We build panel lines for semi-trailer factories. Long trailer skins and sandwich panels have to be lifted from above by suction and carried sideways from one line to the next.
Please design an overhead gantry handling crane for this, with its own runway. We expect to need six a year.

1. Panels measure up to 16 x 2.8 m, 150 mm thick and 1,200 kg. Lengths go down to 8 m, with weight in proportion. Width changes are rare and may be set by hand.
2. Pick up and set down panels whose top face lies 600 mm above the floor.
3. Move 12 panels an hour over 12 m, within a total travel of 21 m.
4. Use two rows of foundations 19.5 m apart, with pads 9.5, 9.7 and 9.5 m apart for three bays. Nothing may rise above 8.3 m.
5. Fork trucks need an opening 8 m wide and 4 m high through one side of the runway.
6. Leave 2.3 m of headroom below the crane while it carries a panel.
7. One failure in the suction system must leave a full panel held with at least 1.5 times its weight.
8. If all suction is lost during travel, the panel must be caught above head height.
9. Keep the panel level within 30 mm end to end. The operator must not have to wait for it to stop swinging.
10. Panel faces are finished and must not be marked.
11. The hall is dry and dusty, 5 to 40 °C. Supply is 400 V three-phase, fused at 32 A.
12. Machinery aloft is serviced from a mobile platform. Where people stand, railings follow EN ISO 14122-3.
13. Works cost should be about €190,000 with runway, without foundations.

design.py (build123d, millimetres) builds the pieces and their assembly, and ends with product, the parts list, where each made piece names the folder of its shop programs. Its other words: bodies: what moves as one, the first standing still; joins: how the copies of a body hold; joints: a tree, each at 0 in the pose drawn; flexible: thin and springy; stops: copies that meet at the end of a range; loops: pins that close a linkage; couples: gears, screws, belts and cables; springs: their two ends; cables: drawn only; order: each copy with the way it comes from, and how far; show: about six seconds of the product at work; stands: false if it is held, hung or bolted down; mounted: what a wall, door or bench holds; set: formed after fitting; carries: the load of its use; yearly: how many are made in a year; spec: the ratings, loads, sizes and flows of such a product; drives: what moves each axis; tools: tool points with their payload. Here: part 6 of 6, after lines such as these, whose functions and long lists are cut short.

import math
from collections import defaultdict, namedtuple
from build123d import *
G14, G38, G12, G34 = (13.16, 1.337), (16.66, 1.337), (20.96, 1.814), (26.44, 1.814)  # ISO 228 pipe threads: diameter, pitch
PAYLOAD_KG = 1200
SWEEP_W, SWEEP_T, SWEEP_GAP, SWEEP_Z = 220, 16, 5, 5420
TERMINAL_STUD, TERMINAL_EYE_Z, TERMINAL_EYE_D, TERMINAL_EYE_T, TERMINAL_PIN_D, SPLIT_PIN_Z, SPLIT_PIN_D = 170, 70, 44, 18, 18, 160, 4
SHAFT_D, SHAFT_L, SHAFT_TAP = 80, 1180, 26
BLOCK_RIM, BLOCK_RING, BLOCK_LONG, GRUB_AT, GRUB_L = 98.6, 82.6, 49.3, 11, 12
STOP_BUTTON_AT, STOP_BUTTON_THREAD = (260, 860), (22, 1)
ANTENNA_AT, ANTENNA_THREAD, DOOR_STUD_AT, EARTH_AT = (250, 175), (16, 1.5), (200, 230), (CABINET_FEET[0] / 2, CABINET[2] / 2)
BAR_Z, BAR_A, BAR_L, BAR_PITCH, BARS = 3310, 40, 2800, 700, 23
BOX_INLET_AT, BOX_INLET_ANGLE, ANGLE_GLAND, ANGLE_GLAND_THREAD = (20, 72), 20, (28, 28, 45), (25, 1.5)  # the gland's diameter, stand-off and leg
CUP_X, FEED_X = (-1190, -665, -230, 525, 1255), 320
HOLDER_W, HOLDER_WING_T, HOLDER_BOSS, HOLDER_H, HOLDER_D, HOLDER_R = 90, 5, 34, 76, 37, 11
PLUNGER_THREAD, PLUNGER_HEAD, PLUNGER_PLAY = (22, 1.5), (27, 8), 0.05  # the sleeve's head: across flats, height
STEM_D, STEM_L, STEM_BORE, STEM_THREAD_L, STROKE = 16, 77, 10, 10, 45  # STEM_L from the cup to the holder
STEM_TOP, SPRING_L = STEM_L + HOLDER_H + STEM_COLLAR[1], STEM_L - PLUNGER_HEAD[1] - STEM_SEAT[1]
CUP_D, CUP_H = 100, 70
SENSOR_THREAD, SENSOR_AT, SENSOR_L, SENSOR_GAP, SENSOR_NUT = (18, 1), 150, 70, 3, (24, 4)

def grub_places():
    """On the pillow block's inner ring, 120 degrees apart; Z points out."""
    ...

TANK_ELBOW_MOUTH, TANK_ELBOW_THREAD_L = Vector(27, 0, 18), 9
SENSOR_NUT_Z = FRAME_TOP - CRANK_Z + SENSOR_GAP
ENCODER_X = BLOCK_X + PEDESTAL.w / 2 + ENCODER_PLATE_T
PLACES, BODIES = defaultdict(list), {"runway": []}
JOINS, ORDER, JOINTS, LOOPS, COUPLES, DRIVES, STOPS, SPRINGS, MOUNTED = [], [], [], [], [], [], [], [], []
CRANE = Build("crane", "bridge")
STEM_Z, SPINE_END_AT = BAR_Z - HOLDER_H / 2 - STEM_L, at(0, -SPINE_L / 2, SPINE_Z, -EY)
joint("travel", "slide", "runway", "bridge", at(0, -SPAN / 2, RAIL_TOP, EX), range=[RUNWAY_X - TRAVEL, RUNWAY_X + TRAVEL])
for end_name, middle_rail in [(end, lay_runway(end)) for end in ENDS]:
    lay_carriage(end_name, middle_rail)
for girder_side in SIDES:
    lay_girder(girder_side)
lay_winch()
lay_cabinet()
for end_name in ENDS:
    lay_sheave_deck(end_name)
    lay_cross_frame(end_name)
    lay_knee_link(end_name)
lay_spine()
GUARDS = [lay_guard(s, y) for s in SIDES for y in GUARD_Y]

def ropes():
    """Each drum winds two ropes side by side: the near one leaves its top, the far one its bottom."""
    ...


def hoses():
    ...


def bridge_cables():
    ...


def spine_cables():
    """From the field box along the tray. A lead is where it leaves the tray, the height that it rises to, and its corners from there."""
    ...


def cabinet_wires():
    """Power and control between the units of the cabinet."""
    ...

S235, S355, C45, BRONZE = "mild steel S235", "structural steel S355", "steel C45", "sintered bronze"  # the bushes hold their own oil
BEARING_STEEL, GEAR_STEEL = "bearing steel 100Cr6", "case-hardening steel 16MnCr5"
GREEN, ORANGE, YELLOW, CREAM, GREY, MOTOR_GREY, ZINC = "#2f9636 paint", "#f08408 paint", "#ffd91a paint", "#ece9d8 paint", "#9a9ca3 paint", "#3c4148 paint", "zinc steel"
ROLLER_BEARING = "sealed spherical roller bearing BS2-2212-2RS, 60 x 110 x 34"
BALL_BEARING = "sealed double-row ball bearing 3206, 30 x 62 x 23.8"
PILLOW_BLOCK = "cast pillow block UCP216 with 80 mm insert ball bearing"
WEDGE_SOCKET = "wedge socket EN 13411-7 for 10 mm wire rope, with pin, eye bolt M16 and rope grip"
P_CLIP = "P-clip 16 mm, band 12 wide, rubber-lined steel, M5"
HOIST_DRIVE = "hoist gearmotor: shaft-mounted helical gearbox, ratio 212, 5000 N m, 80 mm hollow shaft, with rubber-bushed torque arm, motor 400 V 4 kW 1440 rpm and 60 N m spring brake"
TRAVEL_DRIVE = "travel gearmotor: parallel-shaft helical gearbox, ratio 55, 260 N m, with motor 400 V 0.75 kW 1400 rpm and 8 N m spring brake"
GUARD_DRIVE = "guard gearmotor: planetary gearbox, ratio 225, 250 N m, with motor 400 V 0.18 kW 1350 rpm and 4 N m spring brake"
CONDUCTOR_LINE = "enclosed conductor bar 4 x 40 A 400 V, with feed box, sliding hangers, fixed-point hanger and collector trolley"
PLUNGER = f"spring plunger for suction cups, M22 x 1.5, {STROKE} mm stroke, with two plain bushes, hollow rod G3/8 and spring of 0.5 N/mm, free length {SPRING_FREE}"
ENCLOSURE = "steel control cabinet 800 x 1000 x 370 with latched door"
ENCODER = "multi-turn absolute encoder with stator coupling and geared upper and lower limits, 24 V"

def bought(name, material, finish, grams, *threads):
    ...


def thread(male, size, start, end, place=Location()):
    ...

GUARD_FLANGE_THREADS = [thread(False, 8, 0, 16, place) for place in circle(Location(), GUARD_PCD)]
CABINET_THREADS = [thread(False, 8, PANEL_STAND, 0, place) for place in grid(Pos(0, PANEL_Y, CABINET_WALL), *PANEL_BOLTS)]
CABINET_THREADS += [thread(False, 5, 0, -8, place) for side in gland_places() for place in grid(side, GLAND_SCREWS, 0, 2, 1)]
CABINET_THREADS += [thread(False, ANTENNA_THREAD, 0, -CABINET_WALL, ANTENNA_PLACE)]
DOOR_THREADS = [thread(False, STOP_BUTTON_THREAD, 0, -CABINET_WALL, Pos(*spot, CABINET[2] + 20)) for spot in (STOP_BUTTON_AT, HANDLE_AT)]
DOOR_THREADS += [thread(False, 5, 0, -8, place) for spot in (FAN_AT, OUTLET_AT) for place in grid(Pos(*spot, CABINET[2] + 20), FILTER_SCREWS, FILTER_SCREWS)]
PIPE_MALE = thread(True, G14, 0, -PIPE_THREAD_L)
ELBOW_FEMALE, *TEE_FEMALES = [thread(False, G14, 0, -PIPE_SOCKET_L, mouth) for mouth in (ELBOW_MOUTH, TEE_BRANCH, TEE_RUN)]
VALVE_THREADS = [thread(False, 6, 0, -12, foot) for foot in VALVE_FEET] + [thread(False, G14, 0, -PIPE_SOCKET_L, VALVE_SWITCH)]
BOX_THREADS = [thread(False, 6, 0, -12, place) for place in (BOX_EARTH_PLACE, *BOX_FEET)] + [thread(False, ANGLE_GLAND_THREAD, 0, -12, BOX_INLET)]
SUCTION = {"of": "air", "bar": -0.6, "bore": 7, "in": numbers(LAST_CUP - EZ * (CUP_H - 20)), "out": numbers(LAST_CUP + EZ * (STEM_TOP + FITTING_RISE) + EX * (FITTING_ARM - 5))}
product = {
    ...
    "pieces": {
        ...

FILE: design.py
        "Rod bush": bought("flanged plain bush 20 x 23 x 16.5, flange 30, plastic", "filled pa6 with solid lubricant", "dark grey plastic", 3),
        "Bar cap": bought("end cap with ribbed peg for profile 40 x 40", "PA6", "black plastic", 6),
        "Post plug": bought("ribbed plug for round tube 80 x 8", "LDPE", "black plastic", 24),
        "P-clip": bought(P_CLIP, ZINC, ZINC, 6.8),
        "P-clip liner": {**bought(P_CLIP, "rubber", "black rubber", 1.7), "flexible": True},
        "Gate": bought("self-closing safety gate, EN ISO 14122-3, 600 opening, with spring hinge", "mild steel", GREEN, 4800),
        "Gate toe board": bought("self-closing folding toe board, 100 high, 534 long, with spring hinge and foot strip", "mild steel", GREEN, 3300),
        "Buffer": bought("rubber crane buffer 100 x 80, M16 stud", "rubber NR", "black rubber", 850, thread(True, 16, 0, -SWEEP_T)),
        "Roller bearing inner ring": bought(ROLLER_BEARING, BEARING_STEEL, "steel", 650),
        "Roller bearing outer ring": bought(ROLLER_BEARING, BEARING_STEEL, "steel", 650),
        "Ball bearing inner ring": bought(BALL_BEARING, BEARING_STEEL, "steel", 120),
        "Ball bearing outer ring": bought(BALL_BEARING, BEARING_STEEL, "steel", 170),
        "Pillow block housing": bought(PILLOW_BLOCK, "cast iron", "dark green paint", 7600),
        "Pillow block inner ring": bought(PILLOW_BLOCK, BEARING_STEEL, "steel", 1400, *[thread(False, 12, (BLOCK_RIM - SHAFT_D) / 2 - GRUB_L, -GRUB_L, place) for place in grub_places()]),
        "Rope terminal": bought(WEDGE_SOCKET, "bolt steel 8.8", ZINC, 500, thread(True, 16, TERMINAL_EYE_Z - TERMINAL_EYE_D / 2 - 3, -TERMINAL_STUD)),
        "Wedge socket": bought(WEDGE_SOCKET, "cast steel", ZINC, 1700),
        "Hoist gear case": bought(HOIST_DRIVE, "cast iron", MOTOR_GREY, 92000),
        "Hoist output": bought(HOIST_DRIVE, GEAR_STEEL, "steel", 66000),
        "Hoist motor frame": bought(HOIST_DRIVE, "aluminium", MOTOR_GREY, 9000),
        "Hoist stator": bought(HOIST_DRIVE, "electrical steel and copper", "copper", 17000),
        "Hoist rotor": bought(HOIST_DRIVE, C45, "steel", 9500),
        "Hoist brake": bought(HOIST_DRIVE, "mild steel", ZINC, 5800),
        "Hoist cowl": bought(HOIST_DRIVE, "mild steel", MOTOR_GREY, 900),
        "Travel gear case": bought(TRAVEL_DRIVE, "cast iron", MOTOR_GREY, 9500),
        "Travel output": bought(TRAVEL_DRIVE, GEAR_STEEL, "steel", 7200),
        "Travel motor frame": bought(TRAVEL_DRIVE, "aluminium", MOTOR_GREY, 2600),
        "Travel stator": bought(TRAVEL_DRIVE, "electrical steel and copper", "copper", 4300),
        "Travel rotor": bought(TRAVEL_DRIVE, C45, "steel", 2500),
        "Travel brake": bought(TRAVEL_DRIVE, "mild steel", ZINC, 1500),
        "Travel cowl": bought(TRAVEL_DRIVE, "mild steel", MOTOR_GREY, 300),
        "Guard gear case": bought(GUARD_DRIVE, "cast iron", MOTOR_GREY, 5500, *GUARD_FLANGE_THREADS),
        "Guard output": bought(GUARD_DRIVE, GEAR_STEEL, "steel", 4500),
        "Guard motor frame": bought(GUARD_DRIVE, "aluminium", MOTOR_GREY, 1500),
        "Guard stator": bought(GUARD_DRIVE, "electrical steel and copper", "copper", 2200),
        "Guard rotor": bought(GUARD_DRIVE, C45, "steel", 1200),
        "Guard brake": bought(GUARD_DRIVE, "mild steel", ZINC, 900),
        "Guard cowl": bought(GUARD_DRIVE, "mild steel", MOTOR_GREY, 200),
        "Plunger sleeve": bought(PLUNGER, "brass", "nickel", 140, thread(True, PLUNGER_THREAD, 0, HOLDER_H)),
        "Cup stem": bought(PLUNGER, "stainless steel", "stainless steel", 190, thread(True, G38, 0, -STEM_THREAD_L), thread(True, G38, STEM_TOP, STEM_TOP + STEM_THREAD_L)),
        "Cup spring": bought(PLUNGER, "stainless spring steel", "stainless steel", 10),
        "Suction cup": bought("bell suction cup 100 mm, white silicone on aluminium, G3/8 female with sealing ring, 460 N at -0.6 bar", "aluminium with a silicone lip", "white plastic", 190, thread(False, G38, 0, -STEM_THREAD_L - 2)),
        "Hose tee": bought("push-in tee fitting G3/8 female with sealing ring, 10 mm tube", "brass and PBT", "black plastic", 48, thread(False, G38, 0, STEM_THREAD_L)),
        "Hose elbow": bought("push-in elbow fitting G3/8 female with sealing ring, 10 mm tube", "brass and PBT", "black plastic", 42, thread(False, G38, 0, STEM_THREAD_L)),
        "Feed tee": bought("push-in union tee with screw eye, 10 mm tube", "brass and PBT", "black plastic", 30),
        "Tank elbow": bought("push-in elbow G1/2, 10 mm tube, swivelling, 10 bar", "brass and PBT", "black plastic", 59, thread(True, G12, 0, -TANK_ELBOW_THREAD_L)),
        "Zone valve": bought("bistable vacuum solenoid valve 3/2, 24 V DC 5 W, with 10 mm push-in ports and a G1/4 gauge port; it vents the zone to the air", "brass", "#d2c08c brass", 1300, *VALVE_THREADS),
        "Hose tail": bought("hose fitting G3/4 with bonded seal and ferrule, 19 mm bore", "brass", "brass", 150, thread(True, G34, 0, -14)),
        "Vacuum pump": bought("rotary vane vacuum pump 40 m3/h, 400 V 1.1 kW, with filter and non-return valve", "cast iron", "#262b30 paint", 38000),
        "Pipe elbow": bought("long street elbow G1/4 male and female, nickel-plated brass", "brass", "nickel", 140, PIPE_MALE, ELBOW_FEMALE),
        "Pipe tee": bought("street tee G1/4, one male and two female, nickel-plated brass", "brass", "nickel", 120, PIPE_MALE, *TEE_FEMALES),
        "Vacuum gauge": bought("back-entry pressure gauge 50, vacuum -1 to 0 bar, G1/4", "stainless steel", "stainless steel", 80, PIPE_MALE),
        "Vacuum switch": bought("vacuum switch -1 to 0 bar, G1/4, 24 V", "aluminium", "#e2e1da paint", 140, PIPE_MALE),
        "Vent valve": bought("mini ball valve G1/4, lockable", "brass", "nickel", 60, PIPE_MALE),
        "Conductor bar": bought(CONDUCTOR_LINE, "PVC with copper bars", "grey plastic", 44000),
        "Conductor hanger": bought(CONDUCTOR_LINE, "mild steel", ZINC, 290),
        "Conductor anchor": bought(CONDUCTOR_LINE, "mild steel", ZINC, 330),
        "Collector": bought(CONDUCTOR_LINE, "PA6 with carbon brushes", "dark grey plastic", 1200),
        "Towing arm": bought("towing arm with floating fork, for a collector trolley", "mild steel", ZINC, 3100),
        "Isolator": bought("enclosed mains isolator and emergency switch, 3 x 400 V 40 A, lockable, IP65", "PC", "grey plastic", 1600),
        "Cabinet": bought(ENCLOSURE, "steel DC01", GREY, 32000, *CABINET_THREADS),
        "Cabinet door": bought(ENCLOSURE, "steel DC01", GREY, 14000, *DOOR_THREADS),
        "Filter fan": bought("filter fan 24 V 12 W, 230 m3/h, for a 223 x 223 cut-out", "ABS V0", "grey plastic", 1400),
        "Outlet filter": bought("outlet filter for a 223 x 223 cut-out", "ABS V0", "grey plastic", 420),
        "Gland plate": bought("gland plate with gasket and nine grommets with strain relief, cables of 9 to 16 mm", "PA6", "grey plastic", 150),
        "Stop button": bought("mushroom emergency stop button, M22 x 1, latching, 2 NC", "PA6", "red plastic", 70, thread(True, STOP_BUTTON_THREAD, 0, -12)),
        "Hoist inverter": bought("frequency inverter 400 V 5.5 kW 14 A, with heat sink and fan, safe torque off, brake output, braking chopper, and overload and slack-rope sensing", "PC-ABS V0", "dark grey plastic", 4500),
        "Travel inverter": bought("frequency inverter 400 V 2.2 kW 5.6 A, with heat sink and fan, safe torque off, limit inputs, brake output and braking resistor", "PC-ABS V0", "dark grey plastic", 2300),
        "Controller": bought("PLC 24 V with field bus, 48 inputs, 48 outputs and two encoder ports", "PC-ABS V0", "dark grey plastic", 900),
        "Main switch": bought("main isolator with fuses, 3 x 400 V 32 A", "PC-ABS V0", "dark grey plastic", 700),
        "Main contactor": bought("contactor 3 x 400 V 32 A, 24 V coil", "PC-ABS V0", "dark grey plastic", 800),
        "Safety relay": bought("two-channel emergency stop relay 24 V", "PC-ABS V0", "dark grey plastic", 250),
        "Radio receiver": bought("crane radio receiver 24 V, 433 MHz, with two stop relays, PL d", "PC-ABS V0", "dark grey plastic", 450),
        "Power supply": bought("power supply 400 V to 24 V 10 A, with fused buffer battery", "PC-ABS V0", "dark grey plastic", 4200),
        "Breaker bank": bought("circuit breakers 3 x 400 V: 20 A hoist, 10 A travel, 10 A guards, 10 A pumps, 4 A control", "PC-ABS V0", "dark grey plastic", 1500),
        "Earth bar": bought("protective earth terminals on a rail", "PC-ABS V0", "dark grey plastic", 350),
        "Starter bank": bought("motor starter bank with overload relays, 400 V: six reversing 0.18 kW with brake outputs, two direct 1.1 kW", "PC-ABS V0", "dark grey plastic", 4800),
        "Switch handle": bought("door-coupling handle for the main isolator, lockable, M22 x 1", "PA6", "red plastic", 180, thread(True, STOP_BUTTON_THREAD, 0, -12)),
        "Antenna": bought("radio antenna 433 MHz, M16 x 1.5", "TPE", "black plastic", 60, thread(True, ANTENNA_THREAD, 0, -12)),
        "Braking resistor": bought("caged braking resistor 100 ohm 2.5 kW, with thermal switch", "galvanised steel", ZINC, 9000),
        "Junction box": bought("junction box IP65 with horn and glands, 24 V", "aluminium", GREY, 900),
        "Spine junction box": bought("field box IP65 with 24 V bus I/O and pump terminals", "aluminium", GREY, 2400, *BOX_THREADS),
        "Angle gland": bought("angled cable gland M25 x 1.5, for cable of 13 to 18 mm", "PA6", "black plastic", 35, thread(True, ANGLE_GLAND_THREAD, 0, -10)),
        "Limit switch": bought("roller lever limit switch with adjustable lever, IP66, 2 NC, 24 V", "zinc", GREY, 380),
        "Beacon": bought("red LED beacon 24 V 5 W, G1/2 stud", "PC", "#8c1212 plastic", 260, thread(True, G12, 0, -20)),
        "Guard sensor": bought("inductive proximity switch M18 x 1 with lock nut, 24 V, 8 mm range", "brass", "nickel", 63, thread(True, SENSOR_THREAD, 0, SENSOR_NUT_Z)),
        "Travel sensor": bought("laser distance sensor 30 m, 24 V, with travel limit outputs", "aluminium", "blue paint", 400),
        "Encoder case": bought(ENCODER, "aluminium", YELLOW, 700),
        "Encoder shaft": bought(ENCODER, "stainless steel", "steel", 80, thread(True, 12, SHAFT_L / 2 - ENCODER_X, SHAFT_L / 2 - ENCODER_X - 16)),
    },
    "bodies": BODIES,
    "joins": JOINS,
    "joints": JOINTS,
    "loops": LOOPS,
    "couples": COUPLES,
    "stops": STOPS,
    "springs": SPRINGS,
    "drives": DRIVES,
    "tools": [{"on": "Spine middle tube-1", "at": [0, 0, STEM_Z - CUP_H], "payload_kg": PAYLOAD_KG}],
    "carries": [{"on": [f"Suction cup-{k + 1}" for k in range(BARS * len(CUP_X))], "newtons": round(9.81 * PAYLOAD_KG)}],
    # 400 V three-phase, 32 A: hall -> isolator on its column -> conductor bar -> collector -> 4 x 6 mm2 -> main switch -> main contactor -> breakers, which feed
    #   hoist inverter (14 A) -> 4 x 2.5 mm2 + brake and thermistor pairs -> hoist motor, 8.2 A, and its brake; its chopper -> braking resistor, 2.3 kW when lowering
    #   travel inverter (5.6 A) -> two cables 4 x 1.5 mm2 + brake pair -> travel motors, 1.9 A each, and their brakes; the travel sensor's limits end on its own inputs
    #   starter bank -> six hybrid cables -> guard motors, 0.6 A each, their brakes, and through the terminal box their two proximity switches
    # The breakers of the pumps and the power supply are fed ahead of the contactor; the hybrid cable down the near knee link takes the pumps, 2.6 A each, to the spine's field box.
    # 24 V DC, 10 A, from the power supply and its battery: controller, radio receiver, safety relay, filter fan, drum encoder, travel sensor, the junction boxes with horn
    #   and beacon, and over the hybrid cable the field box with twelve zone valves, a vacuum switch on the cups' side of each, and one on each tank.
    # Earth: supply cable -> earth bar -> deck, mounting panel, door and every motor cable; over the hybrid cable -> field box -> spine. The hall earths the columns.
    # The door's stop button, the radio receiver's stop relays and both final limit switches, each on a cable of its own, lie in both channels of the safety relay, apart from
    #   the controller: it drops the contactor and takes torque off both inverters, all brakes close, and the bistable valves keep the vacuum.
    # The controller stops lowering when the cup springs have taken 3 kN off the ropes. It lifts only when both tanks and every zone chosen for the panel read -0.6 bar;
    #   one unsealed cup keeps its zone from doing so. A zone or tank that rises to -0.5 bar sounds the horns, lights the beacons and leaves only lowering and the guards.
    #   It travels loaded only with the guards closed and the panel 50 mm over their rails, and the hoist raises a held panel no higher. A side's three guards start and stop together, which keeps the gaps between their rails.
    #   The guards move only while the drum encoder has the cups and the panel 50 mm over their rails; the hoist goes lower only when the switches of all six cranks read open.
    # The operator's radio transmitter, with its stop button and two-button release, is left out
    "cables": ropes() + hoses() + bridge_cables() + spine_cables() + cabinet_wires(),
    "order": ORDER + CRANE.steps,
    "show": [
        {"move": {"winch": 900}, "seconds": 1.5},
        {"move": {"winch": 0}, "seconds": 1.5},
        {"move": {guard: 180 for guard in GUARDS}, "seconds": 1},
        {"move": {"travel": 4500}, "seconds": 2},
    ],
    "stands": False,
    "mounted": MOUNTED,  # the columns are anchored in the hall's floor
    "spec": {"grams": 24_000_000, "volts": 400, "watts": 9000, "flows": [SUCTION]},
}
